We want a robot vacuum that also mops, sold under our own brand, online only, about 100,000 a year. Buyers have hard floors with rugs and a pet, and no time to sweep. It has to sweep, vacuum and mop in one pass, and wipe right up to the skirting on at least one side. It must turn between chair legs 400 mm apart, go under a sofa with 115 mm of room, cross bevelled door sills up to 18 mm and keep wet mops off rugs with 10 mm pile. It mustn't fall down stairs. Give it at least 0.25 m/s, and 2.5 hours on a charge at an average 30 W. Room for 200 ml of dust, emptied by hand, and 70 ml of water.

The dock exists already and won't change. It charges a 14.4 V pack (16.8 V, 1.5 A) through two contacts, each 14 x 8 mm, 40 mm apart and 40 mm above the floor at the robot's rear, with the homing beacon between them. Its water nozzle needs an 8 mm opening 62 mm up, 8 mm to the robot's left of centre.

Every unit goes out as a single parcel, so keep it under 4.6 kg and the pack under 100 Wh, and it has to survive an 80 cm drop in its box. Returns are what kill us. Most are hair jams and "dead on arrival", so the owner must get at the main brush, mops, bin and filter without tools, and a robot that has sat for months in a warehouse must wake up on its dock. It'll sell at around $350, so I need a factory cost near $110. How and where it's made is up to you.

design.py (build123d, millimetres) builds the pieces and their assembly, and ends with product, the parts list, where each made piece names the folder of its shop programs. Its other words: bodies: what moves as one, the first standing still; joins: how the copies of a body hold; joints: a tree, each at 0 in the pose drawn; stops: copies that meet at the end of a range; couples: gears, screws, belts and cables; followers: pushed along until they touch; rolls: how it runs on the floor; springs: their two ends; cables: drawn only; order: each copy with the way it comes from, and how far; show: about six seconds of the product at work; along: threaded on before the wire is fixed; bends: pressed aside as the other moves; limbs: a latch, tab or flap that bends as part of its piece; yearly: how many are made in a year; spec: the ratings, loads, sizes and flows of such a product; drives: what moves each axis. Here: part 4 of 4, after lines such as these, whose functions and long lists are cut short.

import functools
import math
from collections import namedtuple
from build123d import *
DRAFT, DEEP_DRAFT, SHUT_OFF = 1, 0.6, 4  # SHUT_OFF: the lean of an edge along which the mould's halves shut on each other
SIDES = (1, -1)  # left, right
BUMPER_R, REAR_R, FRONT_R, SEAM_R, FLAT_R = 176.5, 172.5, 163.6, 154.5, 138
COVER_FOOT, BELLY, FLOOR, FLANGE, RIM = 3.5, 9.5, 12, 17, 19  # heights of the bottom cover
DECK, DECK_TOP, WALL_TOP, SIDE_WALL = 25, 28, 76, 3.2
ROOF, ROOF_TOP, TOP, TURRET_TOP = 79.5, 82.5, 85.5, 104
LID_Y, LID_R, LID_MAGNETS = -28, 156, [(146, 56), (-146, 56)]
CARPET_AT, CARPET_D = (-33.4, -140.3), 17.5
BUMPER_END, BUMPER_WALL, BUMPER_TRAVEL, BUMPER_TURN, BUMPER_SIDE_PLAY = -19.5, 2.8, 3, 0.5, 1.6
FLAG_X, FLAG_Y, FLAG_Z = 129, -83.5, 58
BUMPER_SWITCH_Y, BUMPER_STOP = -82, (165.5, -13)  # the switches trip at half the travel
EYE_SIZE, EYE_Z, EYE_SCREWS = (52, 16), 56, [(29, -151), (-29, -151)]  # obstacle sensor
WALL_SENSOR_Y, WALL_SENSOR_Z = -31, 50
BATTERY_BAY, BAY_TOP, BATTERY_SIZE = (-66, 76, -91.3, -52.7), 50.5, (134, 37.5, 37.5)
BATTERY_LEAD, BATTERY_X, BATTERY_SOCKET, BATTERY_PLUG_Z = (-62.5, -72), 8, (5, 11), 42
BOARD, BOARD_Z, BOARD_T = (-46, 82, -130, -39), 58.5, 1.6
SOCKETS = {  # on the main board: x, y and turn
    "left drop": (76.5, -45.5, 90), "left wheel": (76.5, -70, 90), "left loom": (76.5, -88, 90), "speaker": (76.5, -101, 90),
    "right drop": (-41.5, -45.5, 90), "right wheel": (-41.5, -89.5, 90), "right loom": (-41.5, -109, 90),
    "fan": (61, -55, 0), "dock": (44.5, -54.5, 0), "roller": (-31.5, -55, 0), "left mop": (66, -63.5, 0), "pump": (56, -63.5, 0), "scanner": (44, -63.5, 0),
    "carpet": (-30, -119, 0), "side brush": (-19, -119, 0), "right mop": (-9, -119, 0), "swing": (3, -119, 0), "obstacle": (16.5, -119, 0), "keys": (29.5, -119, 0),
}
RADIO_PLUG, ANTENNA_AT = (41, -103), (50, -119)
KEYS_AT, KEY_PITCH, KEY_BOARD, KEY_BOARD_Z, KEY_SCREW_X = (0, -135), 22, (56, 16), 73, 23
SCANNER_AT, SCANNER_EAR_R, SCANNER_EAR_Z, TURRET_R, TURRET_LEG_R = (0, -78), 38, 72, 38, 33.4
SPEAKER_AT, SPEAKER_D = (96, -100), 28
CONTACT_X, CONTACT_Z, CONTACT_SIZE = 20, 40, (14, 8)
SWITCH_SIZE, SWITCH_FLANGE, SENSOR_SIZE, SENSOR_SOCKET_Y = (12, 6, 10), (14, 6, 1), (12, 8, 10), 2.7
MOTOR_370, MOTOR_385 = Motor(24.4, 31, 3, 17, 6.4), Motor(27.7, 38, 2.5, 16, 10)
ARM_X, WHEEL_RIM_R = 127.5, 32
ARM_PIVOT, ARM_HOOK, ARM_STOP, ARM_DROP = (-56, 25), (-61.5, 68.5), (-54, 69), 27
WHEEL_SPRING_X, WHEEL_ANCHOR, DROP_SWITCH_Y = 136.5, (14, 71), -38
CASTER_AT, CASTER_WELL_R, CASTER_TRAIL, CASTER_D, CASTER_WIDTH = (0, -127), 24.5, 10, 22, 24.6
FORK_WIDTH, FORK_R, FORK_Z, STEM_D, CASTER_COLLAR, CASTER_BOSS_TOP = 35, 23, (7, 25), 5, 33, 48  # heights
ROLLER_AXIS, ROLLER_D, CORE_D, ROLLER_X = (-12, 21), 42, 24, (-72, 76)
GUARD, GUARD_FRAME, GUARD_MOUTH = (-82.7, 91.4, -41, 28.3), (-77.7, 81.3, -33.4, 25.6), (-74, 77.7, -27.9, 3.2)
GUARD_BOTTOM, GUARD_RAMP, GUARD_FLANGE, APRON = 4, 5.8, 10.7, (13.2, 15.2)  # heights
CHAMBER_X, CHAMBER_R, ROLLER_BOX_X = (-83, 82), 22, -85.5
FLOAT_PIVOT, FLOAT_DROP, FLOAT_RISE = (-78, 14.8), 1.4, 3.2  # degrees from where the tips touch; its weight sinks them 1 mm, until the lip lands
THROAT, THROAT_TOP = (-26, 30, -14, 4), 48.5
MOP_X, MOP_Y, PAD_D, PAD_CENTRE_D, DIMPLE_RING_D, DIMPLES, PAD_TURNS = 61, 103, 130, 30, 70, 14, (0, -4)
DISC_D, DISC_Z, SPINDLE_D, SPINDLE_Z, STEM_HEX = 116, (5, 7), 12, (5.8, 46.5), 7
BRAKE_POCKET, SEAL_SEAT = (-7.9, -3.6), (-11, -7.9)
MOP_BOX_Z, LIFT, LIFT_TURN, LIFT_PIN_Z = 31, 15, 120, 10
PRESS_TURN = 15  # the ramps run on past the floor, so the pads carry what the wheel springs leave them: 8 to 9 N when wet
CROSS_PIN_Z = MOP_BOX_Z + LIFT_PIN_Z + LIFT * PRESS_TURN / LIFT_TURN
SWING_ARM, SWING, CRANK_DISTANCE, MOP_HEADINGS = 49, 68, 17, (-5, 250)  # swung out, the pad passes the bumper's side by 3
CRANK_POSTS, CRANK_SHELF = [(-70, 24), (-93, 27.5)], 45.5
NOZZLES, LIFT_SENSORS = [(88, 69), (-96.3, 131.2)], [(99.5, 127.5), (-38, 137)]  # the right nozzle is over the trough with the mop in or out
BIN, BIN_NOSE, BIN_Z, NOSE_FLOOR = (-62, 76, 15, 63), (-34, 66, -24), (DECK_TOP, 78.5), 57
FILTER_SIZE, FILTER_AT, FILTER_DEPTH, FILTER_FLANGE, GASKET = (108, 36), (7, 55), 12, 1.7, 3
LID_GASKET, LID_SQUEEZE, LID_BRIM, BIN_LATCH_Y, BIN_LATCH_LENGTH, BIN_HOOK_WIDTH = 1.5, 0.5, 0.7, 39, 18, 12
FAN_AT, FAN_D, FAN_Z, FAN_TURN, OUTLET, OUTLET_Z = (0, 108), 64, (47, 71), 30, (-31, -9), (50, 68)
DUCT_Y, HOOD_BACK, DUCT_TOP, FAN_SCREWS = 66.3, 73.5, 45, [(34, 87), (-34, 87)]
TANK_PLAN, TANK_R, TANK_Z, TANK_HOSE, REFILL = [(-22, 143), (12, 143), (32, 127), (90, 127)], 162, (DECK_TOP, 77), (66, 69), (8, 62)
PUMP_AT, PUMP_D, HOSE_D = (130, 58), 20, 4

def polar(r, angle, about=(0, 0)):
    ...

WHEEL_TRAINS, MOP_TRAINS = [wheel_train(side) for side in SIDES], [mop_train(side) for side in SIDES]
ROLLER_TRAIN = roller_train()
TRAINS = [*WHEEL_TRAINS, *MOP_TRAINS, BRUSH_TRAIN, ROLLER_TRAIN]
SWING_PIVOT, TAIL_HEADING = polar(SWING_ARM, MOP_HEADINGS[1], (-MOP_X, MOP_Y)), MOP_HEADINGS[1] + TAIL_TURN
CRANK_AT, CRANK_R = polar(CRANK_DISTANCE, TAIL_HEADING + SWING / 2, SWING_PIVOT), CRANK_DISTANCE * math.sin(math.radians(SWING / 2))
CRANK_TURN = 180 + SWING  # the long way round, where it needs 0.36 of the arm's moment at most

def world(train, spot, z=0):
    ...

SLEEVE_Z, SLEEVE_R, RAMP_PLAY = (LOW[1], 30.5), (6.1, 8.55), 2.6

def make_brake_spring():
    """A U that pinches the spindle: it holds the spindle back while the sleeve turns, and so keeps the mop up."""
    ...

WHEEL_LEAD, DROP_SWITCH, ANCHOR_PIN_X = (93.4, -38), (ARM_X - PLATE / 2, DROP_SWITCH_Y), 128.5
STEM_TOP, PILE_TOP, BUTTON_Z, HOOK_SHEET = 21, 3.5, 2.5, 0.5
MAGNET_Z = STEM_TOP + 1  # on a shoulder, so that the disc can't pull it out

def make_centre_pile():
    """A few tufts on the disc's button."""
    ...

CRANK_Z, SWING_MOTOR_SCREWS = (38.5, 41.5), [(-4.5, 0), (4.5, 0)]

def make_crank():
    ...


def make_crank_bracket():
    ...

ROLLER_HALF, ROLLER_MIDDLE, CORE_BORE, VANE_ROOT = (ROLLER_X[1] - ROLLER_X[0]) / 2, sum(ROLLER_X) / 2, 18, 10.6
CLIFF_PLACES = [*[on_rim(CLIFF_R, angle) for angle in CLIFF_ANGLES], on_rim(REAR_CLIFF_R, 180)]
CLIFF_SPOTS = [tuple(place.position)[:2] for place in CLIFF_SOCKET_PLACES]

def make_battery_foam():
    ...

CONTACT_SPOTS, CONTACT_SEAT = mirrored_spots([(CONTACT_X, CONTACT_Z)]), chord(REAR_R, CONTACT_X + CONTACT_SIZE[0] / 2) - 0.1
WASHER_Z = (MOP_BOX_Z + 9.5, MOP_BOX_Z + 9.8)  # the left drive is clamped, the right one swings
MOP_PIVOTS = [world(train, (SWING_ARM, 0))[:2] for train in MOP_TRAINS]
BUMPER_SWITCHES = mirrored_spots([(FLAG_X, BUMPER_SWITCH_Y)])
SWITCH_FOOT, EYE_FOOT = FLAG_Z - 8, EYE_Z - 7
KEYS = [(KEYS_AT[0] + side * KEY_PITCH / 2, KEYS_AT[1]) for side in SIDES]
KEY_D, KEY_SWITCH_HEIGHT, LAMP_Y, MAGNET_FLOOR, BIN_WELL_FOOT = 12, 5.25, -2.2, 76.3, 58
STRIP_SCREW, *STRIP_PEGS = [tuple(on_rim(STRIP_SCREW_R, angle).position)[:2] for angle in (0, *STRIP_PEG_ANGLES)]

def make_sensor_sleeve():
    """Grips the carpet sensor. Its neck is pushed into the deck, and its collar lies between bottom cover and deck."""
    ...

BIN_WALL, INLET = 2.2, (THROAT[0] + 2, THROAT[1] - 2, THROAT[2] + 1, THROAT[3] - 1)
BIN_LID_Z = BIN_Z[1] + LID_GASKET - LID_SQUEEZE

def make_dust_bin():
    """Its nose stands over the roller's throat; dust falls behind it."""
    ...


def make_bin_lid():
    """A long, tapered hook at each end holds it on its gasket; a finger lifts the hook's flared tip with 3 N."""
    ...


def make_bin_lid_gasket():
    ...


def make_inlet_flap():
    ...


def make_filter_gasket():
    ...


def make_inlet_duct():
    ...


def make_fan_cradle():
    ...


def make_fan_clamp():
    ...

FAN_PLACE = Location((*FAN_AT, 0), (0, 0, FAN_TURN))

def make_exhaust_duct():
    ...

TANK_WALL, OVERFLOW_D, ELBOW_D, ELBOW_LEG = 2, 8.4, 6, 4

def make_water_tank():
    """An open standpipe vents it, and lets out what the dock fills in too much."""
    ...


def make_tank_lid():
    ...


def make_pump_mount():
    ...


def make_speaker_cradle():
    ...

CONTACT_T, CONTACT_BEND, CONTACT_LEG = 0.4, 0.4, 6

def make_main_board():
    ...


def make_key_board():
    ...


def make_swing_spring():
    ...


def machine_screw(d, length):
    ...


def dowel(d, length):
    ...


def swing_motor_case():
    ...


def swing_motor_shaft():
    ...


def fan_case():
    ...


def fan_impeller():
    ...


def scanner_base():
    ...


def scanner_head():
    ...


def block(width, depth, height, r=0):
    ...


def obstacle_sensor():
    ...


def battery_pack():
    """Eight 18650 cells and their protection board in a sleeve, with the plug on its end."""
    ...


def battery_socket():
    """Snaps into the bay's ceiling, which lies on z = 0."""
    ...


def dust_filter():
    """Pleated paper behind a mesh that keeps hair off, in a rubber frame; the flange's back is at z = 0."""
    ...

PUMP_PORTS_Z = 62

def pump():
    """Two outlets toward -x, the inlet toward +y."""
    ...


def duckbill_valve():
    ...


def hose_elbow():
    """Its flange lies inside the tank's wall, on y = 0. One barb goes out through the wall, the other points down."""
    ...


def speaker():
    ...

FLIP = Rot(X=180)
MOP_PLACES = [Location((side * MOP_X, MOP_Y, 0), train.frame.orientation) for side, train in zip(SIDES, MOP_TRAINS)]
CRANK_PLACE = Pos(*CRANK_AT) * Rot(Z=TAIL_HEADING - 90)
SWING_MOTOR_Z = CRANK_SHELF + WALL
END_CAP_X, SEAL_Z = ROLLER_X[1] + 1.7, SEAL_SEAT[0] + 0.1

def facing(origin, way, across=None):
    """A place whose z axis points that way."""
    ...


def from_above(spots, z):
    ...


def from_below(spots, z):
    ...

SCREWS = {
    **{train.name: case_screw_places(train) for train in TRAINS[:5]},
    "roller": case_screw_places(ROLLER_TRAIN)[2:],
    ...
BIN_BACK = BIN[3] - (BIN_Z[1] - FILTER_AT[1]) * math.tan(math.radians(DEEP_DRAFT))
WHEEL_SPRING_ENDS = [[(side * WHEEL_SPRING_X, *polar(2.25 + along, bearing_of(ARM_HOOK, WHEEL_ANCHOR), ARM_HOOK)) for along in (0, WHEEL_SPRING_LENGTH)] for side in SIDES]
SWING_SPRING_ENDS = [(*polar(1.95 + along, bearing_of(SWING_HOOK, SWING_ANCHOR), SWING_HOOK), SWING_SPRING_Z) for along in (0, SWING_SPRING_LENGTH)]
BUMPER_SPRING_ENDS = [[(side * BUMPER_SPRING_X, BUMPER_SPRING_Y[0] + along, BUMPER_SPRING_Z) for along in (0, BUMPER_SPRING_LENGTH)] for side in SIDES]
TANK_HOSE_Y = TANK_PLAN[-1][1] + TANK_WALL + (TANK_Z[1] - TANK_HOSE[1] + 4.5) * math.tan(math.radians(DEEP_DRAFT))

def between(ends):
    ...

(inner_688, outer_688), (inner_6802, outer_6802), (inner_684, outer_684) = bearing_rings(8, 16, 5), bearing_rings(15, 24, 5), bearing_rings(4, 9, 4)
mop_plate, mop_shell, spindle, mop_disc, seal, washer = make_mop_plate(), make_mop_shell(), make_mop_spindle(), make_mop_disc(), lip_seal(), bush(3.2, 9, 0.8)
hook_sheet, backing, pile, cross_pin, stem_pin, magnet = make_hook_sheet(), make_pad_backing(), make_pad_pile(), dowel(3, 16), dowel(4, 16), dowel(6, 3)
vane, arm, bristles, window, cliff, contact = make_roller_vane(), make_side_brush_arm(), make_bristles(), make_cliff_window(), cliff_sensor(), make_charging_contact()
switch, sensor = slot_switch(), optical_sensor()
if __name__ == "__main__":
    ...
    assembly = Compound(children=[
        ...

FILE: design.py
        *[train.frame * Pos(Z=SLEEVE_Z[1] + 2) * inner_684 for train in MOP_TRAINS],  # Upper mop bearing inner ring
        *[train.frame * Pos(Z=SLEEVE_Z[1] + 2) * outer_684 for train in MOP_TRAINS],  # Upper mop bearing outer ring
        *[train.frame * Pos(Z=SEAL_Z) * seal for train in MOP_TRAINS],  # Lip seal
        *[train.frame * Pos(Z=BRAKE_POCKET[0]) * make_brake_spring() for train in MOP_TRAINS],  # Brake spring
        *[place * spindle for place in MOP_PLACES],  # Mop spindle
        *[place * facing((-8, 0, CROSS_PIN_Z), (1, 0, 0)) * cross_pin for place in MOP_PLACES],  # Cross pin
        *[place * Pos(Z=MAGNET_Z) * magnet for place in MOP_PLACES],  # Spindle magnet
        *[place * Pos(Z=MAGNET_Z + 3) * dowel(6, 16) for place in MOP_PLACES],  # Back iron
        *[place * mop_disc for place in MOP_PLACES],  # Mop disc
        *[place * Pos(Z=MAGNET_Z - 16) * stem_pin for place in MOP_PLACES],  # Stem pin
        *[place * Pos(Z=DISC_Z[0] - HOOK_SHEET) * hook_sheet for place in MOP_PLACES],  # Hook sheet
        *[place * Pos(Z=PILE_TOP) * backing for place in MOP_PLACES],  # Pad backing
        *[place * Rot(Z=turn) * pile for place, turn in zip(MOP_PLACES, PAD_TURNS)],  # Pad pile
        *[place * make_centre_pile() for place in MOP_PLACES],  # Centre pile
        *[Pos(*spot, z) * washer for spot, z in zip(MOP_PIVOTS, WASHER_Z)],  # Pivot washer
        Location() * make_crank_bracket(),  # Crank bracket-1
        CRANK_PLACE * make_crank(),  # Crank-1
        Pos(*CRANK_AT, SWING_MOTOR_Z) * FLIP * swing_motor_case(),  # Swing motor-1
        CRANK_PLACE * Pos(Z=SWING_MOTOR_Z) * Rot(Y=180) * swing_motor_shaft(),  # Swing motor shaft-1
        *[Pos(*CRANK_AT) * place * machine_screw(1.6, 4) for place in from_below(SWING_MOTOR_SCREWS, CRANK_SHELF)],  # Swing motor screw
        between(SWING_SPRING_ENDS) * make_swing_spring(),  # Swing spring-1
        Location() * make_dust_bin(),  # Dust bin-1
        Location() * make_bin_lid(),  # Bin lid-1
        Pos(Z=BIN_LID_Z - LID_GASKET) * make_bin_lid_gasket(),  # Bin lid gasket-1
        Pos(Z=NOSE_FLOOR + BIN_WALL) * make_inlet_flap(),  # Inlet flap-1
        Pos(FILTER_AT[0], BIN_BACK, FILTER_AT[1]) * Rot(X=-90 - DEEP_DRAFT) * dust_filter(),  # Filter-1
        Pos(FILTER_AT[0], DUCT_Y, DECK_TOP) * Rot(X=90 - DEEP_DRAFT) * Pos(Y=FILTER_AT[1] - DECK_TOP) * make_filter_gasket(),  # Filter gasket-1
        Location() * make_inlet_duct(),  # Inlet duct-1
        FAN_PLACE * make_fan_cradle(),  # Fan cradle-1
        FAN_PLACE * fan_case(),  # Fan-1
        FAN_PLACE * fan_impeller(),  # Fan impeller-1
        Location() * make_fan_clamp(),  # Fan clamp-1
        FAN_PLACE * make_exhaust_duct(),  # Exhaust duct-1
        Location() * make_water_tank(),  # Water tank-1
        Location() * make_tank_lid(),  # Tank lid-1
        Pos(TANK_HOSE[0], TANK_HOSE_Y, TANK_HOSE[1]) * hose_elbow(),  # Hose elbow-1
        facing((REFILL[0], TANK_R + 7.2, REFILL[1]), (0, -1, 0)) * duckbill_valve(),  # Refill valve-1
        Pos(*PUMP_AT, DECK_TOP) * make_pump_mount(),  # Pump mount-1
        Pos(*PUMP_AT) * pump(),  # Pump-1
        Pos(BATTERY_X, BATTERY_LEAD[1], FLOOR) * battery_pack(),  # Battery-1
        Pos(*BATTERY_LEAD, BAY_TOP) * battery_socket(),  # Battery socket-1
        Pos(BATTERY_X, BATTERY_LEAD[1], BAY_TOP - 1.5) * make_battery_foam(),  # Battery foam-1
        Pos(Z=BOARD_Z) * make_main_board(),  # Main board-1
        Pos(*KEYS_AT, KEY_BOARD_Z) * make_key_board(),  # Key board-1
        Pos(*ANTENNA_AT, ROOF - 0.8) * block(30, 8, 0.8, 1),  # Antenna-1
        Pos(*SCANNER_AT) * scanner_base(),  # Scanner-1
        Pos(*SCANNER_AT) * scanner_head(),  # Scanner head-1
        *[place * window for place in CLIFF_PLACES],  # Cliff window
        *[place * cliff for place in CLIFF_PLACES],  # Cliff sensor
        Pos(*CARPET_AT) * make_sensor_sleeve(),  # Sensor sleeve-1
        Pos(*CARPET_AT, 12.6) * dowel(14.9, 10.9),  # Carpet sensor-1
        Location() * obstacle_sensor(),  # Obstacle sensor-1
        *[place * switch for place in from_above(BUMPER_SWITCHES, SWITCH_FOOT)],  # Bumper switch
        *[place * sensor for place in from_above(LIFT_SENSORS, DECK)],  # Lift sensor
        facing((-FRONT_R + 2, WALL_SENSOR_Y, WALL_SENSOR_Z), (1, 0, 0), (0, 1, 0)) * sensor,  # Wall sensor-1
        facing((0, REAR_R - 0.3, CONTACT_Z), (0, -1, 0), (1, 0, 0)) * sensor,  # Dock receiver-1
        *[facing((x, CONTACT_SEAT + CONTACT_T, z), (0, -1, 0), (x, 0, 0)) * contact for x, z in CONTACT_SPOTS],  # Charging contact
        Pos(*SPEAKER_AT, ROOF) * FLIP * make_speaker_cradle(),  # Speaker cradle-1
        Pos(*SPEAKER_AT, ROOF - 1.5) * FLIP * speaker(),  # Speaker-1
        *[place * magnet for z in (MAGNET_FLOOR, ROOF_TOP - 3) for place in from_above(LID_MAGNETS, z)],  # Lid magnet
    ])


# ---------------------------------------------------------------- the product
def copies(name, *numbers):
    return [f"{name}-{n}" for n in numbers or [1]]


def ones(*names):
    return [f"{name}-1" for name in names]


def screws(holding):
    before = list(SCREWS)[: list(SCREWS).index(holding)]
    first = 1 + sum(len(SCREWS[key]) for key in before)
    return copies("Screw", *range(first, first + len(SCREWS[holding])))


def made(material, finish, *names, **more):
    return {name: {"folder": name.lower().replace(" ", "_"), "material": material, "finish": finish, **more} for name in names}


def bought(what, finish, material, *names, **more):
    return {name: {"bought": what, "finish": finish, "material": material, **more} for name in names}


def standard(what, *names, **more):
    return {name: {"bought": what, **more} for name in names}


def tapped(d, spot, depth):
    return {"male": False, "d": d, "pitch": {3: 0.5, 2.5: 0.45, 1.6: 0.35}[d], "from": [*spot, 0], "to": [*spot, -depth]}


def motor_parts(what, name, motor, grams):
    threads = [tapped(motor.screw, (0, way * motor.screw_pitch / 2), 4.5) for way in SIDES]
    return bought(what, "blackened steel", "steel", name, grams=round(0.7 * grams), threads=threads) | bought(what, "steel", "steel", name + " rotor", grams=round(0.3 * grams))


BLACK, GLOSS, RUBBER, NATURAL, GREY = "#1c1c1c plastic", "#262626 plastic", "black rubber", "white plastic", "#8c8c8c fabric"
PIECES = {
    **made("PC-ABS", BLACK, "Chassis", "Bottom cover", "Battery lid", "Top shell", "Fascia", "Lid", "Scanner cap", "Bumper", "Bumper strip", "Left wheel housing", "Right wheel housing"),
    **made("ABS", BLACK, "Wheel hub", "Roller housing", "Roller guard", "Roller core", "Drive plug", "Idle plug", "Mop disc", "Crank bracket", "Inlet duct", "Exhaust duct", "Fan clamp"),
    **made("ABS", "light grey plastic", "Water tank", "Tank lid"),
    **made("PC", GLOSS, "Bumper window", "Cliff window"),  # dyed black, and clear to infrared
    **made("PC", "clear", "Dust bin", "Bin lid"),
    **made("PA6-GF30", BLACK, "Left arm plate", "Right arm plate", "Left arm shell", "Right arm shell", "Side brush plate", "Side brush shell", "Mop plate", "Mop shell", "Roller gear plate", "Roller gear shell", "Crank"),
    **made("acetal (POM)", NATURAL, "Wheel first gear", "First gear", "Output gear", "Idler gear", "Roller gear", "Left mop gear", "Right mop gear", "Left lift cap", "Right lift cap"),
    **made("PA6", NATURAL, "Second gear"),
    **made("acetal (POM)", GLOSS, "Caster fork", "Side brush hub", "Side brush cap", "Mop spindle"),
    **made("acetal (POM)", "grey plastic", "End cap"),
    **made("PA6", GLOSS, "Caster roller"),
    **made("TPE", RUBBER, "Tyre", "Side brush arm", "Roller vane", "Guard lip", "Sensor sleeve", "Fan cradle", "Pump mount", "Speaker cradle"),
    **made("TPE", RUBBER, "Bellows", flexible=True),
    **made("silicone", "light grey rubber", "Key pad"),
    **made("silicone", "dark grey rubber", "Inlet flap", flexible=True),
    **made("foam", "dark grey foam", "Filter gasket", "Bin lid gasket", "Battery foam"),
    **made("felt", "black felt", "Felt washer"),
    **made("felt", GREY, "Pad backing"),
    **made("fabric", "#404040 fabric", "Hook sheet"),
    **made("brass C360", "brass", "Pinion"),
    **made("cold-heading steel C10C", "zinc steel", "Caster stem"),
    **made("brass C260", "nickel", "Charging contact", set=True),
    **made("spring steel", "steel", "Wheel spring", "Bumper spring"),
    **made("stainless steel 304", "steel", "Swing spring"),
    **made("stainless spring steel 301", "steel", "Brake spring", flexible=True),
    **made("mild steel S235", "zinc steel", "Counterweight"),
    **made("FR4", "green", "Main board", "Key board"),
    **standard("TAPPING 2.6x8", "Screw", finish="blackened steel"),
    **standard("TAPPING 2.6x10", "Long screw", finish="blackened steel"),
    **standard("TAPPING 2.6x22", "Weight screw", finish="blackened steel"),
    **standard("TAPPING 2.2x6.5", "Strip screw", finish="blackened steel"),
    **standard("ISO7045 M3x5", "Motor screw"),  # all machine screws go in with thread lock
    **standard("ISO7045 M2.5x5", "Roller motor screw"),
    **standard("ISO7045 M1.6x4", "Swing motor screw"),
    **standard("ISO2338 2x14", "Gear pin"),
    **standard("ISO2338 4x60", "Pivot pin"),
    **standard("ISO2338 3x30", "Caster axle"),
    **standard("ISO2338 3x12", "Idle pin"),
    **standard("ISO2338 3x16", "Cross pin"),
    **bought("knurled pin 3 x 16, straight knurl 4 long at one end", "steel", "steel", "Anchor pin", grams=0.9),
    **standard("ISO2338 4x16", "Stem pin"),
    **standard("ISO2338 6x16", "Back iron"),
    **standard("DIN6799 4", "Caster clip"),
    **standard("MAGNET 6x3", "Spindle magnet", "Lid magnet"),
    **standard("BEARING 688", "Output bearing inner ring", "Output bearing outer ring"),
    **standard("BEARING 6802", "Lower mop bearing inner ring", "Lower mop bearing outer ring"),
    **standard("BEARING 684", "Upper mop bearing inner ring", "Upper mop bearing outer ring"),
    **bought("large washer DIN 9021 M3", "zinc steel", "steel", "Pivot washer"),
    **bought("sintered bronze bush 10 x 13 x 4", "bronze", "bronze", "Drive bush"),
    **bought("sintered bronze bush 3 x 6 x 4", "bronze", "bronze", "Idle bush"),
    **bought("lip seal 12 x 19 x 3, NBR", RUBBER, "rubber NBR", "Lip seal"),
    **bought("slit push-in grommet, 11 hole, 4 bore, EPDM", RUBBER, "rubber EPDM", "Grommet"),
    **bought("self-adhesive PET dot, 10 mm", BLACK, "PET", "Sealing sticker"),
    **bought("panel socket for a battery pack, 3 poles, 15 A", BLACK, "PA6", "Battery socket", grams=2),
    **bought("barbed bulkhead elbow for 2.5 mm hose, 6 mm hole", NATURAL, "ABS", "Hose elbow"),
    **bought("duckbill check valve 6 mm, silicone", "grey rubber", "silicone", "Refill valve"),
    **bought("nylon bristle bundle", "#3a3a3a plastic", "PA6", "Bristles", flexible=True),
    **bought("nylon tuft strip, left hand", "#333333 plastic", "PA6", "Left tuft row", grams=1),
    **bought("nylon tuft strip, right hand", "#333333 plastic", "PA6", "Right tuft row", grams=1),
    **bought("chenille microfibre cloth, 130 mm round", GREY, "fabric", "Pad pile", grams=12),
    **bought("chenille microfibre patch, 18 mm round, self-adhesive", GREY, "fabric", "Centre pile", grams=0.3),
    **bought("pleated paper filter E11 with a pre-filter mesh, in a TPE frame, 108 x 36 x 12", "white", "TPE", "Filter", grams=18),
    **motor_parts("brushed DC motor 370, 14.4 V 5 W 5200 rpm, 2 mm D shaft, with Hall encoder and suppression capacitor", "Wheel motor", MOTOR_370, 62),
    **motor_parts("brushed DC motor 370, 14.4 V 7 W 12000 rpm, 2 mm D shaft, with suppression capacitor", "Motor", MOTOR_370, 52),
    **motor_parts("brushed DC motor 385, 14.4 V 14 W 14000 rpm, 2 mm D shaft, with suppression capacitor", "Roller motor", MOTOR_385, 76),
    **bought("gear motor N20, 12 V 0.5 W 1000:1 30 rpm, with Hall encoder and suppression capacitor", "zinc steel", "steel", "Swing motor", grams=11, threads=[tapped(1.6, spot, 2.8) for spot in SWING_MOTOR_SCREWS]),
    **bought("gear motor N20, 12 V 0.5 W 1000:1 30 rpm, with Hall encoder and suppression capacitor", "steel", "steel", "Swing motor shaft", grams=1),
    **bought("brushless motor with suction fan, 14.4 V 40 W 24000 rpm, with driver and Hall sensor", BLACK, "PA6-GF30", "Fan", grams=125),
    **bought("brushless motor with suction fan, 14.4 V 40 W 24000 rpm, with driver and Hall sensor", "grey plastic", "PA6-GF30", "Fan impeller", grams=30),
    **bought("laser scanner 360 degrees, 5 V 1.5 W, with brushless motor and encoder", "dark grey plastic", "ABS", "Scanner", grams=70),
    **bought("laser scanner 360 degrees, 5 V 1.5 W, with brushless motor and encoder", GLOSS, "ABS", "Scanner head", grams=35),
    **bought("twin peristaltic dosing pump 5 V 1 W", "white plastic", "PP", "Pump", grams=32),
    **bought("lithium-ion battery pack 14.4 V 6 Ah, 4S2P 18650, with protection board, thermistor and plug", "#2a5caa plastic", "PVC", "Battery", grams=400),
    **bought("slotted optical switch 3.3 V", BLACK, "PC", "Drop switch", "Bumper switch", grams=1),
    **bought("reflective infrared sensor 3.3 V, sealed, with socket", BLACK, "PC", "Lift sensor", "Wall sensor", grams=2),
    **bought("infrared beacon receiver 3.3 V, with socket", BLACK, "PC", "Dock receiver", grams=2),
    **bought("infrared cliff sensor 3.3 V, with opaque baffle and socket", "grey plastic", "ABS", "Cliff sensor", grams=2),
    **bought("ultrasonic carpet sensor 300 kHz 5 V", "#141414 plastic", "aluminium", "Carpet sensor", grams=5),
    **bought("line laser obstacle sensor 5 V 0.7 W", BLACK, "PC", "Obstacle sensor", grams=16),
    **bought("adhesive Wi-Fi antenna 2.4 GHz, 30 x 8", BLACK, "FR4", "Antenna", grams=1),
    **bought("speaker 28 mm, 8 ohm 1 W", BLACK, "steel", "Speaker", grams=9),
}

UP, DOWN, FRONT, BACK, LEFT, RIGHT = [0, 0, 1], [0, 0, -1], [0, -1, 0], [0, 1, 0], [1, 0, 0], [-1, 0, 0]
bodies, joins, joints, couples, stops, drives = {"frame": []}, [], [], [], [], []


def join(how, piece, *others):
    joins.extend([piece, other, how] for other in others)


def joint(name, kind, on, at, axis, moving, **more):
    bodies[name] = moving
    joints.append({"name": name, "type": kind, "on": on, "moves": name, "at": list(at), "axis": list(axis), **more})


def put(what, way=None, travel=40, **more):
    step = {"put": [what] if isinstance(what, str) else what, **more}
    return step | {"from": list(way), "travel": travel} if way else step


def group(name, *steps):
    return {"group": name, "steps": list(steps)}


def train_axis(train, way=1):
    return [way * round(v) for v in Plane(train.frame).z_dir]


Gearbox = namedtuple("Gearbox", "train plate shell gears motor rotor motor_screws pins")


def gearbox(k, plate, shell, gears, motor):
    name, n = motor.rsplit("-", 1)
    motor_screws = copies("Roller motor screw", 1, 2) if TRAINS[k] is ROLLER_TRAIN else copies("Motor screw", 2 * k + 1, 2 * k + 2)
    return Gearbox(TRAINS[k], plate, shell, [*gears, f"Pinion-{k + 1}"], motor, f"{name} rotor-{n}", motor_screws, copies("Gear pin", 2 * k + 1, 2 * k + 2))


def fixed_parts(box):
    return [box.plate, box.shell, box.motor, *box.motor_screws, *box.pins, *screws(box.train.name)]


def gear_joints(box, on, turning, **rating):
    """The output's joint with its drive, and a hinge and a couple for each gear back to the motor."""
    train, driven = box.train, box.train.name
    joint(driven, "hinge", on, world(train, (0, 0)), train_axis(train), [box.gears[0], *turning])
    drives.append({"joint": driven, "by": [box.motor, box.rotor], **rating})
    for k, (wheel, stage) in enumerate(zip(train.stages, train.stages[1:]), 1):
        name = f"{train.name} {stage.name}"
        joint(name, "hinge", on, world(train, stage.at), train_axis(train), [box.gears[k]] + [box.rotor] * (k == 3))
        couples.append({"follows": name, "drive": driven, "ratio": -wheel.teeth / stage.drives_with, "between": [box.gears[k], box.gears[k - 1]]})
        driven = name
    join("press", box.plate, *box.pins)
    join("glue", box.gears[3], box.rotor)  # retaining compound; the flat carries the torque


def bearing(name, n, shaft, seat):
    inner, outer = f"{name} inner ring-{n}", f"{name} outer ring-{n}"
    join("press", inner, shaft)
    join("press", outer, seat)
    return inner, outer


def gear_steps(box, *more):
    """From the output gear to the case, which is greased and closed."""
    inward, outward = train_axis(box.train), train_axis(box.train, -1)
    side, other = (inward, outward) if box.train.motor_on_shell else (outward, inward)
    motor = [put([box.motor, box.rotor], side), put(box.motor_screws, other), put(box.gears[3], other)]
    gears = [put(box.pins, inward), *(put(gear, inward) for gear in box.gears[:3]), *more]
    if box.train.motor_on_shell:
        top = box.train.name + " motor"
        return [*gears, group(top, put(box.shell), *motor), put("@" + top, inward), put(screws(box.train.name), inward)]
    return [*motor, *gears, put(box.shell, inward), put(screws(box.train.name), outward)]


def wheel_module(n, side):
    hand = ("Left", "Right")[n - 1]
    box = gearbox(n - 1, f"{hand} arm plate-1", f"{hand} arm shell-1", [f"Output gear-{n}", f"Second gear-{n}", f"Wheel first gear-{n}"], f"Wheel motor-{n}")
    name, arm, housing, out, inboard = box.train.name, f"{hand.lower()} suspension", f"{hand} wheel housing-1", [side, 0, 0], [-side, 0, 0]
    rings = [bearing("Output bearing", k, box.gears[0], box.plate) for k in (2 * n - 1, 2 * n)]
    hub, tyre, pin, anchor, coil, switch = (f"{piece}-{n}" for piece in ("Wheel hub", "Tyre", "Pivot pin", "Anchor pin", "Wheel spring", "Drop switch"))
    joint(arm, "hinge", "frame", (side * ARM_X, *ARM_PIVOT), LEFT, fixed_parts(box) + [outer for _, outer in rings], range=[-ARM_DROP, 0], lifted=True)
    gear_joints(box, arm, [hub, tyre, *screws(name + " hub"), *(inner for inner, _ in rings)], rated=0.25, peak=0.6, speed=480)
    stops.extend([{"joint": arm, "at": 0, "between": [box.shell, housing]}, {"joint": arm, "at": -ARM_DROP, "between": [box.plate, housing]}])
    join("overmould", tyre, hub)
    join("press", housing, pin, anchor, switch)  # the deck's edge keeps the pin in, the roof the switch
    join("snap", f"Grommet-{n}", housing)
    wheel = group(name, put(hub), put(tyre, in_place="poured"))  # the tyre is injected round the hub
    gear_arm = group(arm, put(box.plate), *(put(list(pair), way) for pair, way in zip(rings, (inboard, out))), *gear_steps(box), wheel, put("@" + name, inboard), put(screws(name + " hub"), inboard))
    return group(name + " module", put(housing), put([switch, f"Grommet-{n}"], UP), put(anchor, out), put(coil, DOWN, 70), gear_arm, put("@" + arm, DOWN, 90), put(pin, out, 70))


def mop_module(n, side):
    hand = ("Left", "Right")[n - 1]
    box = gearbox(n + 1, f"Mop plate-{n}", f"Mop shell-{n}", [f"{hand} mop gear-1", f"Second gear-{n + 2}", f"First gear-{n}"], f"Motor-{n}")
    name, cap, lift, on = box.train.name, f"{hand} lift cap-1", f"{hand.lower()} mop lift", ("frame", "mop swing")[n - 1]
    lower, upper = bearing("Lower mop bearing", n, box.gears[0], box.plate), bearing("Upper mop bearing", n, cap, box.shell)
    seal, brake, spindle, pin, magnet, iron, mop, stem, hooks, backing, pile, centre = (f"{piece}-{n}" for piece in ("Lip seal", "Brake spring", "Mop spindle", "Cross pin", "Spindle magnet", "Back iron", "Mop disc", "Stem pin", "Hook sheet", "Pad backing", "Pad pile", "Centre pile"))
    if side < 0:
        joint(on, "hinge", "frame", (*SWING_PIVOT, MOP_BOX_Z), UP, fixed_parts(box) + [lower[1], upper[1], seal, brake], range=[0, SWING])
    gear_joints(box, on, [cap, lower[0], upper[0]], rated=0.25, peak=0.6, speed=1080)
    ends = sorted([-side * PRESS_TURN, side * (LIFT_TURN - PRESS_TURN)])
    joint(lift, "screw", name, world(box.train, (0, 0)), UP, [spindle, pin, magnet, iron, mop, stem, hooks, backing, pile, centre], pitch=side * 360 * LIFT / LIFT_TURN, range=ends, holds_by=[brake, spindle], lifted=True)  # pressing, it lifts the robot's tail
    stops.extend({"joint": lift, "at": end, "between": [pin, box.gears[0]]} for end in ends)
    join("press", box.plate, seal)
    join("press", spindle, pin, magnet)
    join("weld", cap, box.gears[0])
    join("magnet", magnet, stem, iron)
    join("glue", mop, stem, hooks, centre)
    join("sew", backing, pile, hooks)  # on the hook sheet it holds by hook and loop
    sleeve = [group(lift, put(spindle), put(magnet, UP), put(iron, UP), put(pin, tuple(Plane(box.train.frame).x_dir))), put("@" + lift, UP, 60), put(cap, UP), put(list(upper), UP)]
    drive = group(name + " drive", put(box.plate), put(brake, DOWN), put(seal, DOWN), put(list(lower), UP), *gear_steps(box, *sleeve))
    return drive, group(name + " disc", put(mop), put(stem, UP), put(hooks, DOWN), put(backing, DOWN), put([pile, centre], DOWN))


def side_brush_module():
    box = gearbox(4, "Side brush plate-1", "Side brush shell-1", ["Output gear-3", "Second gear-5", "First gear-3"], "Motor-3")
    rings = [bearing("Output bearing", k, box.gears[0], box.plate) for k in (5, 6)]
    arms, bundles = copies("Side brush arm", 1, 2, 3), copies("Bristles", 1, 2, 3)
    gear_joints(box, "frame", ["Side brush hub-1", "Side brush cap-1", *arms, *bundles, *screws("side brush hub"), *(inner for inner, _ in rings)], rated=0.04, peak=0.2, speed=1080)
    join("weld", "Side brush cap-1", "Side brush hub-1")
    join("glue", "Felt washer-1", box.plate)
    steps = []
    for arm, bundle in zip(arms, bundles):
        join("overmould", arm, bundle)
        steps += [group(arm, put(bundle), put(arm, in_place="poured")), put("@" + arm, UP)]  # the arm is injected round its bristles
    return group("side brush drive", put(box.plate), *(put(list(pair), way) for pair, way in zip(rings, (DOWN, UP))), *gear_steps(box), put("Felt washer-1", DOWN)), group("side brush", put("Side brush hub-1"), *steps, put("Side brush cap-1", UP))

def roller_module():
    box = gearbox(5, "Roller gear plate-1", "Roller gear shell-1", ["Roller gear-1", "Idler gear-1", "Second gear-6"], "Roller motor-1")
    vanes, rows = copies("Roller vane", 1, 2), copies("Left tuft row", 1, 2) + copies("Right tuft row", 1, 2)
    stickers = copies("Sealing sticker", 1, 2)
    floating = ones("Roller housing", "Drive bush", "End cap", "Idle bush", "Roller guard", "Guard lip", "Bellows") + copies("Long screw", 1, 2) + stickers
    joint("roller float", "hinge", "frame", (0, *FLOAT_PIVOT), LEFT, fixed_parts(box) + floating, range=[-FLOAT_DROP, FLOAT_RISE], holds_by="load", lifted=True)  # the floor carries it, and carpet lifts it
    stops.append({"joint": "roller float", "at": -FLOAT_DROP, "between": ones("Roller housing", "Bottom cover")})
    gear_joints(box, "roller float", ones("Roller core", "Drive plug", "Idle plug", "Idle pin") + vanes + rows, rated=0.07, peak=0.25, speed=7500)
    join("weld", "Roller core-1", "Drive plug-1", "Idle plug-1")
    for vane in vanes:
        join("overmould", vane, "Roller core-1")  # both in one shot
    join("glue", "Roller core-1", *rows)  # each tuft is stapled into a drilled hole
    join("glue", "Idle plug-1", "Idle pin-1")
    join("glue", "Roller housing-1", *stickers)
    for pair in (("End cap", "Idle bush"), ("Roller gear plate", "Drive bush"), ("Roller housing", "Bellows")):
        join("press", *ones(*pair))
    join("snap", "Roller guard-1", "Roller housing-1")
    join("snap", "Guard lip-1", "Roller guard-1")
    drive = group("roller drive", put(box.plate), put("Drive bush-1", RIGHT), *gear_steps(box))
    module = group("roller module", put("Roller housing-1"), drive, put("@roller drive", RIGHT, 60), put(copies("Long screw", 1, 2), LEFT, 180), put(stickers, LEFT), put("Bellows-1", UP))
    tufts = [put(vanes, in_place="poured"), put(rows[0::2], DOWN), put(rows[1::2], UP)]  # the vanes are injected onto the core
    cap = [group("end cap", put("End cap-1"), put("Idle bush-1", RIGHT)), put("@end cap", LEFT)]
    return module, group("roller", put("Roller core-1"), *tufts, put("Drive plug-1", RIGHT), put("Idle plug-1", LEFT), put("Idle pin-1", LEFT), *cap)


wheel_modules = [wheel_module(n, side) for n, side in enumerate(SIDES, 1)]
mop_drives, mop_discs = zip(*(mop_module(n, side) for n, side in enumerate(SIDES, 1)))
brush_drive, side_brush = side_brush_module()
roller_housing, roller = roller_module()

joint("swing crank", "hinge", "frame", (*CRANK_AT, SWING_MOTOR_Z), UP, ones("Crank", "Swing motor shaft"), range=[0, CRANK_TURN])
joint("caster swivel", "hinge", "frame", (*CASTER_AT, CASTER_COLLAR), UP, ones("Caster fork", "Caster stem", "Caster clip", "Caster axle"))
joint("caster roller", "hinge", "caster swivel", (CASTER_AT[0], CASTER_AT[1] + CASTER_TRAIL, CASTER_D / 2), LEFT, ["Caster roller-1"])
# A hit on a flank turns the bumper about its nose, and so trips the switch of that side first.
joint("bumper", "turn-slide", "frame", (*STRIP_SCREW, DECK), BACK, ones("Bumper", "Bumper window", "Bumper strip", "Strip screw"), about=UP, range={"slide": [0, BUMPER_TRAVEL], "turn": [-BUMPER_TURN, BUMPER_TURN]}, after={"bumper.slide": BUMPER_TRAVEL / 2})
joint("fan", "hinge", "frame", (*FAN_AT, FAN_Z[1]), UP, ["Fan impeller-1"])
joint("scanner", "hinge", "frame", (*SCANNER_AT, ROOF), UP, ["Scanner head-1"])
joint("lid", "slide", "frame", (0, 60, ROOF_TOP), UP, ["Lid-1", *copies("Lid magnet", 3, 4)], range=[0, 70], loose=True)
joint("bin", "slide", "frame", (0, 39, BIN_Z[0]), UP, ones("Dust bin", "Bin lid", "Bin lid gasket", "Inlet flap", "Filter"), range=[0, 60], comes_out=True, holds_by="hand", after={"lid": 70})  # its weight, the gasket and the lid hold it
drives += [
    {"joint": "swing crank", "by": ones("Swing motor", "Swing motor shaft"), "rated": 0.16, "peak": 0.25, "speed": 180},
    {"joint": "fan", "by": ones("Fan", "Fan impeller"), "rated": 0.012, "peak": 0.03, "speed": 144000},
    {"joint": "scanner", "by": ones("Scanner", "Scanner head"), "rated": 0.002, "peak": 0.006, "speed": 1800},
]
stops += [{"joint": "bumper.slide", "at": 0, "between": ones("Bumper strip", "Chassis")}, {"joint": "bumper.slide", "at": BUMPER_TRAVEL, "between": ones("Bumper", "Chassis")}]
stops += [{"joint": "mop swing", "at": end, "between": ["Mop plate-2", "Chassis-1"]} for end in (0, SWING)]
stops.append({"joint": "bin", "at": 0, "between": ones("Dust bin", "Chassis")})

cliff_windows, cliff_sensors, contacts = copies("Cliff window", 1, 2, 3, 4, 5), copies("Cliff sensor", 1, 2, 3, 4, 5), copies("Charging contact", 1, 2)
join("press", "Chassis-1", *cliff_windows, *copies("Bumper switch", 1, 2), "Pump mount-1")  # the rear window with sealant, since no cover holds it
join("glue", "Chassis-1", *copies("Lift sensor", 1, 2), *ones("Wall sensor", "Dock receiver", "Inlet duct"))  # sealant, against splashes and leaks
for contact_copy in contacts:
    join("stake", contact_copy, "Chassis-1")
join("press", "Top shell-1", "Speaker cradle-1")
join("glue", "Top shell-1", "Fascia-1", *copies("Lid magnet", 1, 2))
join("glue", "Lid-1", *copies("Lid magnet", 3, 4))
join("glue", "Crank-1", "Swing motor shaft-1")  # retaining compound, and a flat
for pair in (("Caster fork", "Caster stem"), ("Dust bin", "Filter"), ("Fan", "Exhaust duct"), ("Water tank", "Refill valve"), ("Pump mount", "Pump"), ("Speaker cradle", "Speaker"), ("Sensor sleeve", "Carpet sensor"), ("Chassis", "Sensor sleeve")):
    join("press", *ones(*pair))
for pair in (("Caster clip", "Caster stem"), ("Caster axle", "Caster fork"), ("Bumper strip", "Bumper"), ("Bin lid", "Dust bin"), ("Inlet flap", "Dust bin"), ("Battery socket", "Chassis")):
    join("snap", *ones(*pair))
join("glue", "Hose elbow-1", "Water tank-1")
join("glue", "Bumper window-1", "Bumper-1")
join("glue", "Filter gasket-1", "Inlet duct-1")
join("glue", "Bin lid gasket-1", "Bin lid-1")
join("glue", "Antenna-1", "Top shell-1")
join("glue", "Battery foam-1", "Chassis-1")
join("weld", "Tank lid-1", "Water tank-1")

ORDER = [
    put("Chassis-1"),
    *wheel_modules, put(["@left wheel module", "@right wheel module"], DOWN, 90), put(screws("wheel housings"), DOWN),
    roller_housing, put("@roller module", DOWN, 90),
    group("caster", put("Caster fork-1"), put("Caster stem-1", UP), group("caster roller", put("Caster roller-1"), put("Caster axle-1", LEFT)), put("@caster roller", DOWN)),
    put("@caster", DOWN, 60), put("Caster clip-1", BACK, 8),
    *(step for window, sensor in zip(cliff_windows, cliff_sensors) for step in (group(window, put(window), put(sensor, UP)), put("@" + window, DOWN))),
    put(copies("Lift sensor", 1, 2) + copies("Bumper switch", 1, 2), UP, 60), put("Wall sensor-1", RIGHT), put(contacts + ["Dock receiver-1"], BACK),
    group("carpet sensor", put("Sensor sleeve-1"), put("Carpet sensor-1", DOWN)), put("@carpet sensor", DOWN),
    put("Battery socket-1", DOWN, 60), put("Counterweight-1", UP, 60), put(copies("Weight screw", 1, 2), UP, 60),
    brush_drive, put("@side brush drive", UP, 80), put(screws("brush drive"), UP, 60),
    *mop_drives, put(["@left mop drive", "@right mop drive"], UP, 80), put(copies("Pivot washer", 1, 2), UP, 60), put(screws("mop pivots"), UP, 60),
    group("crank", put("Crank bracket-1"), put(ones("Swing motor", "Swing motor shaft"), UP), put(copies("Swing motor screw", 1, 2), DOWN), put("Crank-1", DOWN)), put("@crank", UP, 60), put(screws("crank bracket"), UP),
    put("Swing spring-1", UP),
    group("inlet duct", put("Inlet duct-1"), put("Filter gasket-1", FRONT), put("Fan cradle-1", UP)), put("@inlet duct", UP, 60),
    group("fan", put(ones("Fan", "Fan impeller")), put("Exhaust duct-1", (*polar(1, 90 + FAN_TURN), 0))), put("@fan", UP), put("Fan clamp-1", UP, 60), put(screws("fan"), UP, 60),
    group("tank", put("Water tank-1"), put("Hose elbow-1", path=[[0, 8.3, 0], [0, 0, 30]]), put("Tank lid-1", UP), put("Refill valve-1", BACK)), put("@tank", UP, 60),
    put("Pump mount-1", UP, 60), put("Pump-1", UP, 60),
    put("Obstacle sensor-1", UP), put(screws("obstacle sensor"), UP),
    put("Main board-1", UP), put(screws("main board"), UP),
    group("top", put("Top shell-1"), put(copies("Lid magnet", 1, 2), UP), put(ones("Antenna", "Speaker cradle"), DOWN, 60), put("Speaker-1", DOWN, 60), put("Scanner cap-1", UP), put(screws("scanner cap"), DOWN, 60), put(ones("Scanner", "Scanner head"), DOWN, 70), put(screws("scanner"), DOWN, 60), put("Key pad-1", DOWN, 60), put("Key board-1", DOWN, 60), put(screws("key board"), DOWN, 60)),
    put("@top", UP, 60), put(screws("top shell"), UP, 60), put(screws("top shell's front"), DOWN), put("Fascia-1", UP),
    put("Battery foam-1", DOWN, 60), put("Battery-1", DOWN, 60), put("Battery lid-1", DOWN), put(screws("battery lid"), DOWN),
    put("Bottom cover-1", DOWN), put(screws("bottom cover"), DOWN),
    group("bumper", put("Bumper-1"), put("Bumper window-1", FRONT), put(copies("Bumper spring", 1, 2), BACK)), put("@bumper", FRONT, 170),
    put("Bumper strip-1", DOWN), put("Strip screw-1", DOWN),
    roller, put("@roller", turn={"at": [CHAMBER_X[0] + 0.3, *ROLLER_AXIS], "axis": BACK, "angle": 7.5}, path=[[5.4, 0, -0.7], [0, 0, -60]]),
    group("guard", put("Roller guard-1"), put("Guard lip-1", DOWN)), put("@guard", turn={"at": [0, GUARD[2], GUARD_FLANGE], "axis": RIGHT, "angle": 12}, path=[[0, 1.4, 0], [0, 0, -40]]),
    side_brush, put("@side brush", DOWN), put(screws("side brush hub"), DOWN),
    *mop_discs, put("@left mop disc", DOWN), put("@right mop disc", DOWN),
    group("bin lid", put("Bin lid-1"), put("Bin lid gasket-1", DOWN)),
    group("bin", put("Dust bin-1"), put("Inlet flap-1", UP), put("Filter-1", BACK), put("@bin lid", UP)), put("@bin", UP, 70),
    group("lid", put("Lid-1"), put(copies("Lid magnet", 3, 4), DOWN)), put("@lid", UP),
]


# ---------------------------------------------------------------- cables and hoses, all
PIN_PITCH = 2  # JST PH


def strand(d, corners, finish, ends_on="frame", aside=0):
    """A cable or hose by the corners of its way, each rounded to over three diameters. Its last point lies on the body named."""
    corners = [Vector(corner) for corner in corners]
    ways = [(b - a).normalized() for a, b in zip(corners, corners[1:])]
    turn = min(SOCKETS.values(), key=lambda socket: math.dist(socket[:2], tuple(corners[0])[:2]))[2]
    across = Vector(polar(aside, turn))  # along the pins of its socket
    spread = max(PIN_PITCH / d, 1)
    stations = [(corners[0] + across * spread, ways[0])]
    for corner, before, after in zip(corners[1:], ways, ways[1:]):
        reach = (3.2 * d + abs(aside)) * math.tan(math.radians(before.get_angle(after)) / 2)
        stations.append((corner - before * reach + across, before))
        across -= (before + after) * (across.dot(after) / (1 + before.dot(after)))
        stations.append((corner + after * reach + across, after))
    through = [["frame", list(at), list(way)] for at, way in stations] + [[ends_on, list(corners[-1] + across * spread), list(ways[-1])]]
    return {"d": d, "finish": finish, "through": through}


def pair(d, *corners, ends_on="frame"):
    """Supply and return side by side; signal cores lie with them."""
    return [strand(d, corners, finish, ends_on, way * d / 2) for way, finish in zip(SIDES, ("red rubber", "black rubber"))]


def plug(socket, rise, pin=0):
    """Out of a socket of the main board and up to that height; pin shifts the lead along the socket."""
    x, y, turn = SOCKETS[socket]
    return [(*polar(pin, turn, (x, y)), z) for z in (BOARD_Z + BOARD_T + 5, rise)]


def down_to(spot, top, bottom):
    return (*spot, top), (*spot, bottom)


def behind_tank(r, z, start, end):
    return [(*polar(r, angle), z) for angle in range(start, end + 1, (end - start) // 4)]


def side_loom(side):
    """The wheel, its drop switch, two cliff sensors and the bumper switch of one side."""
    hand, n = ("left", "right")[side < 0], side < 0
    lead_x, front, flank = side * WHEEL_LEAD[0], CLIFF_SPOTS[n], CLIFF_SPOTS[2 + n]
    past_brush, rise = ([(-47, -136, 72)], 75.8) if side < 0 else ([(50, -124, 72)], 78.7)
    return [
        *pair(1.4, *plug(hand + " wheel", 73, -4), *down_to((lead_x, WHEEL_LEAD[1]), 73, 59.6), (lead_x, -52, 59.6), ends_on=hand + " suspension"),
        *pair(0.9, *plug(hand + " drop", rise, -1), (side * 84, SOCKETS[hand + " drop"][1] - 1, rise), (side * 93, DROP_SWITCH_Y, rise), (side * 99, DROP_SWITCH_Y, 78.7), (side * (DROP_SWITCH[0] - 7), DROP_SWITCH_Y, 78.7)),
        *pair(1.1, *plug(hand + " loom", 72, -4), *past_brush, *down_to(front, 72, DECK_TOP - 1)),
        *pair(1.1, *plug(hand + " loom", 72, -2), (side * 86, -80, 72), (side * 141.3, -74.7, 72), (side * 148, -60, 72), *down_to(flank, 72, DECK_TOP - 1)),
        *pair(0.9, *plug(hand + " loom", 69.8, 2), (side * 88, -78, 69.8), *down_to((side * 112, BUMPER_SWITCH_Y + 2), 69.8, 55), (side * (FLAG_X - 6), BUMPER_SWITCH_Y + 2, 55)),
    ]


def to_the_back(socket, pin, x, z):
    """Between the bin and the left wheel."""
    return [*plug(socket, z, pin), (x, -30, z), (x, 48, z)]


def round_the_pump(pin, lane, z):
    return [*to_the_back("dock", pin, 92 + lane, z), (116 + lane, 66, z), (114 + lane, 96, z), (97 + lane / 2, 116, z)]


def hose(*corners):
    return strand(HOSE_D, corners, "clear")


PUMP_X, PUMP_Y = PUMP_AT
# Rails
#   VBAT      14.4 V, 6 A: the battery, through an 8 A fuse and the main switch, a transistor that the start key closes and the controller holds.
#             The robot is shipped and stored with it open. The dock's 16.8 V, 1.5 A charges through a switch and a diode, and trickles past the switch.
#   +5V       2 A: a step-down converter, fed by VBAT or by the dock, so that a robot with a flat pack starts on its dock. Pump, amplifier.
#   SENSORS   5 V, 0.5 A: a switch on +5V. Scanner, obstacle sensor, carpet sensor.
#   +3V3      0.8 A: a regulator on +5V. Motion controller, gyroscope, encoders and optical sensors.
#   COMPUTER  3.3 V, 2 A: a step-down converter on VBAT that the controller turns on. Navigation computer with its radio.
# Loads and inputs, each by the socket of its name. Sockets of one series and pin count have one pin-out, so a lead that fits does no harm.
#   left wheel, right wheel: a bridge that limits at 0.65 A, and two encoder lines; left drop, right drop: the switches that stop every drive
#   left mop, right mop: a bridge each, 1.3 A; side brush: a bridge, 0.7 A
#   swing: a bridge, 0.18 A, pulsed down to 12 V; its encoder shares its cable
#   roller: a bridge, 3 A; its current tells a jam
#   fan: VBAT at 2.8 A, speed in and pulses out; its driver is inside it, and its speed tells a missing bin
#   pump: a transistor on +5V; speaker: a 1 W amplifier; scanner, obstacle: SENSORS and a serial line; carpet: SENSORS and an echo line
#   left loom, right loom: two cliff sensors with pulsed lamps and a bumper switch each, and the wall sensor on the right; they plug into the sensors from above
#   dock: both contacts, and plugs for the beacon receiver, the rear cliff sensor and both lift sensors; keys: two keys and a lamp
# There are no brakes, since the bridges short the motors, and no stop button.
cables = [
    *pair(2.2, (*BATTERY_LEAD, BATTERY_PLUG_Z), (*BATTERY_LEAD, 64.3), (BOARD[0] + 8, BATTERY_LEAD[1], 64.3)),
    *side_loom(1),
    *side_loom(-1),
    *pair(0.9, *plug("right loom", 70.2, 4), (-92, -96, 70.2), (-118, -78, 68), (-141.3, -74.7, 68), (-148, -60, 68), *down_to((SENSOR_SIZE[2] + 0.5 - FRONT_R, WALL_SENSOR_Y), 68, WALL_SENSOR_Z + SENSOR_SIZE[1] / 2)),
    *pair(1.1, *plug("side brush", 76.3), (-26, -113.5, 76.3), (-56, -116.5, 76.3)),
    *pair(1.1, *plug("carpet", 71, -1), *down_to(CARPET_AT, 71, DECK - 1.5)),
    *pair(1.1, *plug("right mop", 78.3), (-20, -111.5, 78.3), (-50, -106, 78.3), (-70.3, -80, 78.3), (-70.3, 46, 78.3), (*SWING_PIVOT, 78.3), (-81, 69, 76.5), ends_on="mop swing"),
    *pair(1.1, *plug("swing", 78.3, -4), (-6, -123, 78.3), (-46, -123, 78.3), (-53, -104, 78.3), (-73.5, -81, 78.3), (-73.5, 16, 78.3), (CRANK_AT[0], CRANK_AT[1] - 5.4, 76)),
    *pair(1.4, *plug("roller", 74), (-33, -44, 74), (-40.3, -36, 72), (-40.3, -26, 60), (-42.5, -13.5, 57), ends_on="roller float"),
    *pair(1.1, *plug("obstacle", 70.8, -2), *down_to((12, -151), 70.8, EYE_Z + 7)),
    *pair(1.1, *plug("keys", 72, -1), (0, -114, 70.2), (0, -129, 70.2)),
    *pair(1.1, *plug("scanner", 74, -2), (30.5, -73, 74)),
    *pair(0.9, *plug("speaker", 69.6), (SPEAKER_AT[0] - 8, SPEAKER_AT[1], 69.6)),
    strand(1.1, [(*RADIO_PLUG, BOARD_Z + BOARD_T + 3), (*RADIO_PLUG, 78.2), (*ANTENNA_AT, 78.2)], "grey rubber"),
    *pair(1.6, *to_the_back("fan", -2.5, 84, 77), (84, 66, 78), (64, 81, 78), (20, 84, 78), (7.5, 95, 77)),
    *pair(1.1, *to_the_back("left mop", 0, 87, 76.8), (89, 79, 76.6)),
    *pair(0.9, *to_the_back("pump", 0, 97, 73), *down_to((PUMP_X, 56), 73, PUMP_PORTS_Z + 5)),
    *pair(0.9, *round_the_pump(2, -4, 74.5), *down_to(polar(SENSOR_SOCKET_Y, 90, LIFT_SENSORS[0]), 74.5, DECK + SENSOR_SIZE[2])),
    strand(1.6, [*round_the_pump(-6.25, 0, 77), (98, 133, 70), *behind_tank(166.5, 52, 60, 76), (CONTACT_X + 6.6, 166.4, 44)], "red rubber"),
    strand(1.6, [*round_the_pump(-3.75, 2, 77), (99, 132, 73), *behind_tank(166.5, 55, 60, 92), (6.6 - CONTACT_X, 167, 44)], "black rubber"),
    *pair(0.9, *round_the_pump(0, -2, 74.5), (95, 133, 67), *behind_tank(164, 50, 60, 84), (2, 164.4, 45)),
    *pair(0.9, *round_the_pump(6, 2, 74.5), (97, 133, 64), *behind_tank(165.5, 33, 60, 84), *down_to(CLIFF_SPOTS[4], 33, DECK_TOP - 1)),
    *pair(0.9, *round_the_pump(4, 0, 74.5), (96, 133, 70), *behind_tank(164, 53, 60, 96), (-28, 158, 42), *down_to(polar(SENSOR_SOCKET_Y, 90, LIFT_SENSORS[1]), 42, DECK + SENSOR_SIZE[2])),
    # The hoses are pushed over their spigots, and the top shell's leads have a loop for lifting it off
    hose(*down_to((TANK_HOSE[0], TANK_HOSE_Y + ELBOW_LEG), TANK_HOSE[1] - 9, TANK_Z[0] + TANK_WALL + 1)),
    hose((TANK_HOSE[0], TANK_HOSE_Y - 8, TANK_HOSE[1]), (TANK_HOSE[0], 110, TANK_HOSE[1]), (PUMP_X, 100, PUMP_PORTS_Z), (PUMP_X, PUMP_Y + 14, PUMP_PORTS_Z)),
    hose((PUMP_X - 14, PUMP_Y - 3, PUMP_PORTS_Z), (103, PUMP_Y - 3, PUMP_PORTS_Z), (70, 77, 75.6), (-43, 77, 75.6), (-46, 120, 76), (-60, 134, 76), *down_to(NOZZLES[1], 76, DECK_TOP + 7)),
    hose((PUMP_X - 14, PUMP_Y + 3, PUMP_PORTS_Z), (103, PUMP_Y + 3, PUMP_PORTS_Z), *down_to(NOZZLES[0], 56, DECK_TOP + 7)),
]

RAISED = LIFT_TURN - PRESS_TURN  # the right mop is swung home before it is raised

product = {
    "name": "Robot vacuum and mop",
    "yearly": 100000,
    "pieces": PIECES,
    "bodies": bodies,
    "joins": joins,
    "joints": joints,
    "stops": stops,
    "couples": couples,
    "drives": drives,
    "followers": [{"joint": "mop swing", "between": ["Mop plate-2", "Crank-1"], "toward": 1}],
    "limbs": [
        {"name": "inlet flap", "of": "Inlet flap-1", "box": [[INLET[0] - 3, INLET[2], -1], [INLET[1] + 3, INLET[3] + 3, 2]], "at": [0, INLET[2], NOSE_FLOOR + BIN_WALL + 1], "axis": LEFT, "range": [0, 60]},
        *({"name": name, "of": "Key pad-1", "box": [[x - 6.2, -6.2, ROOF - 1.1], [x + 6.2, 6.2, TOP + 1]], "at": [x, y + 6.5, ROOF], "axis": LEFT, "range": [0, 4.2]} for name, (x, y) in zip(("start key", "home key"), KEYS)),
    ],
    "bends": [ones("Bellows", "Dust bin")],
    "springs": [
        *({"copy": f"Wheel spring-{n}", "from": [f"{hand} suspension", ends[0]], "to": ["frame", ends[1]]} for n, hand, ends in zip((1, 2), ("left", "right"), WHEEL_SPRING_ENDS)),
        *({"copy": f"Bumper spring-{n}", "from": ["bumper", ends[0]], "to": ["frame", ends[1]]} for n, ends in enumerate(BUMPER_SPRING_ENDS, 1)),
        {"copy": "Swing spring-1", "from": ["mop swing", SWING_SPRING_ENDS[0]], "to": ["frame", SWING_SPRING_ENDS[1]]},
    ],
    "rolls": {"along": FRONT, "wheels": [["left wheel", "Tyre-1"], ["right wheel", "Tyre-2"], ["caster roller", "Caster roller-1"]]},
    "cables": cables,
    "order": ORDER,
    "show": [
        {"move": {"roll": 250, "roller": -2160, "side brush": 720, "left mop": 720, "right mop": -720, "scanner": 1080, "fan": 3600, "inlet flap": 60}, "seconds": 2, "steady": True},
        {"move": {"roll": 450, "roller": -4320, "side brush": 1440, "left mop": 1440, "right mop": -1440, "scanner": 2160, "fan": 7200, "swing crank": CRANK_TURN}, "seconds": 2, "steady": True},
        {"move": {"swing crank": 0, "bumper.slide": BUMPER_TRAVEL, "scanner": 2700, "fan": 9000}, "seconds": 1.5},
        {"move": {"bumper.slide": 0, "left mop": 1440 - RAISED, "right mop": RAISED - 1440, "left mop lift": RAISED, "right mop lift": -RAISED, "roller float": FLOAT_RISE, "scanner": 3240, "fan": 10800}, "seconds": 1},
    ],
    "spec": {
        "size": [351, 349, TURRET_TOP], "grams": 4100, "volts": 14.4, "watts": 30, "run_hours": 2.5,  # the mass is an estimate
        "flows": [{"of": "air", "in": [ROLLER_MIDDLE, -5, THROAT_TOP - 3], "out": list((FAN_PLACE * Pos(sum(OUTLET) / 2, 55, sum(OUTLET_Z) / 2)).position), "open": {"inlet flap": 60}}],
    },
}
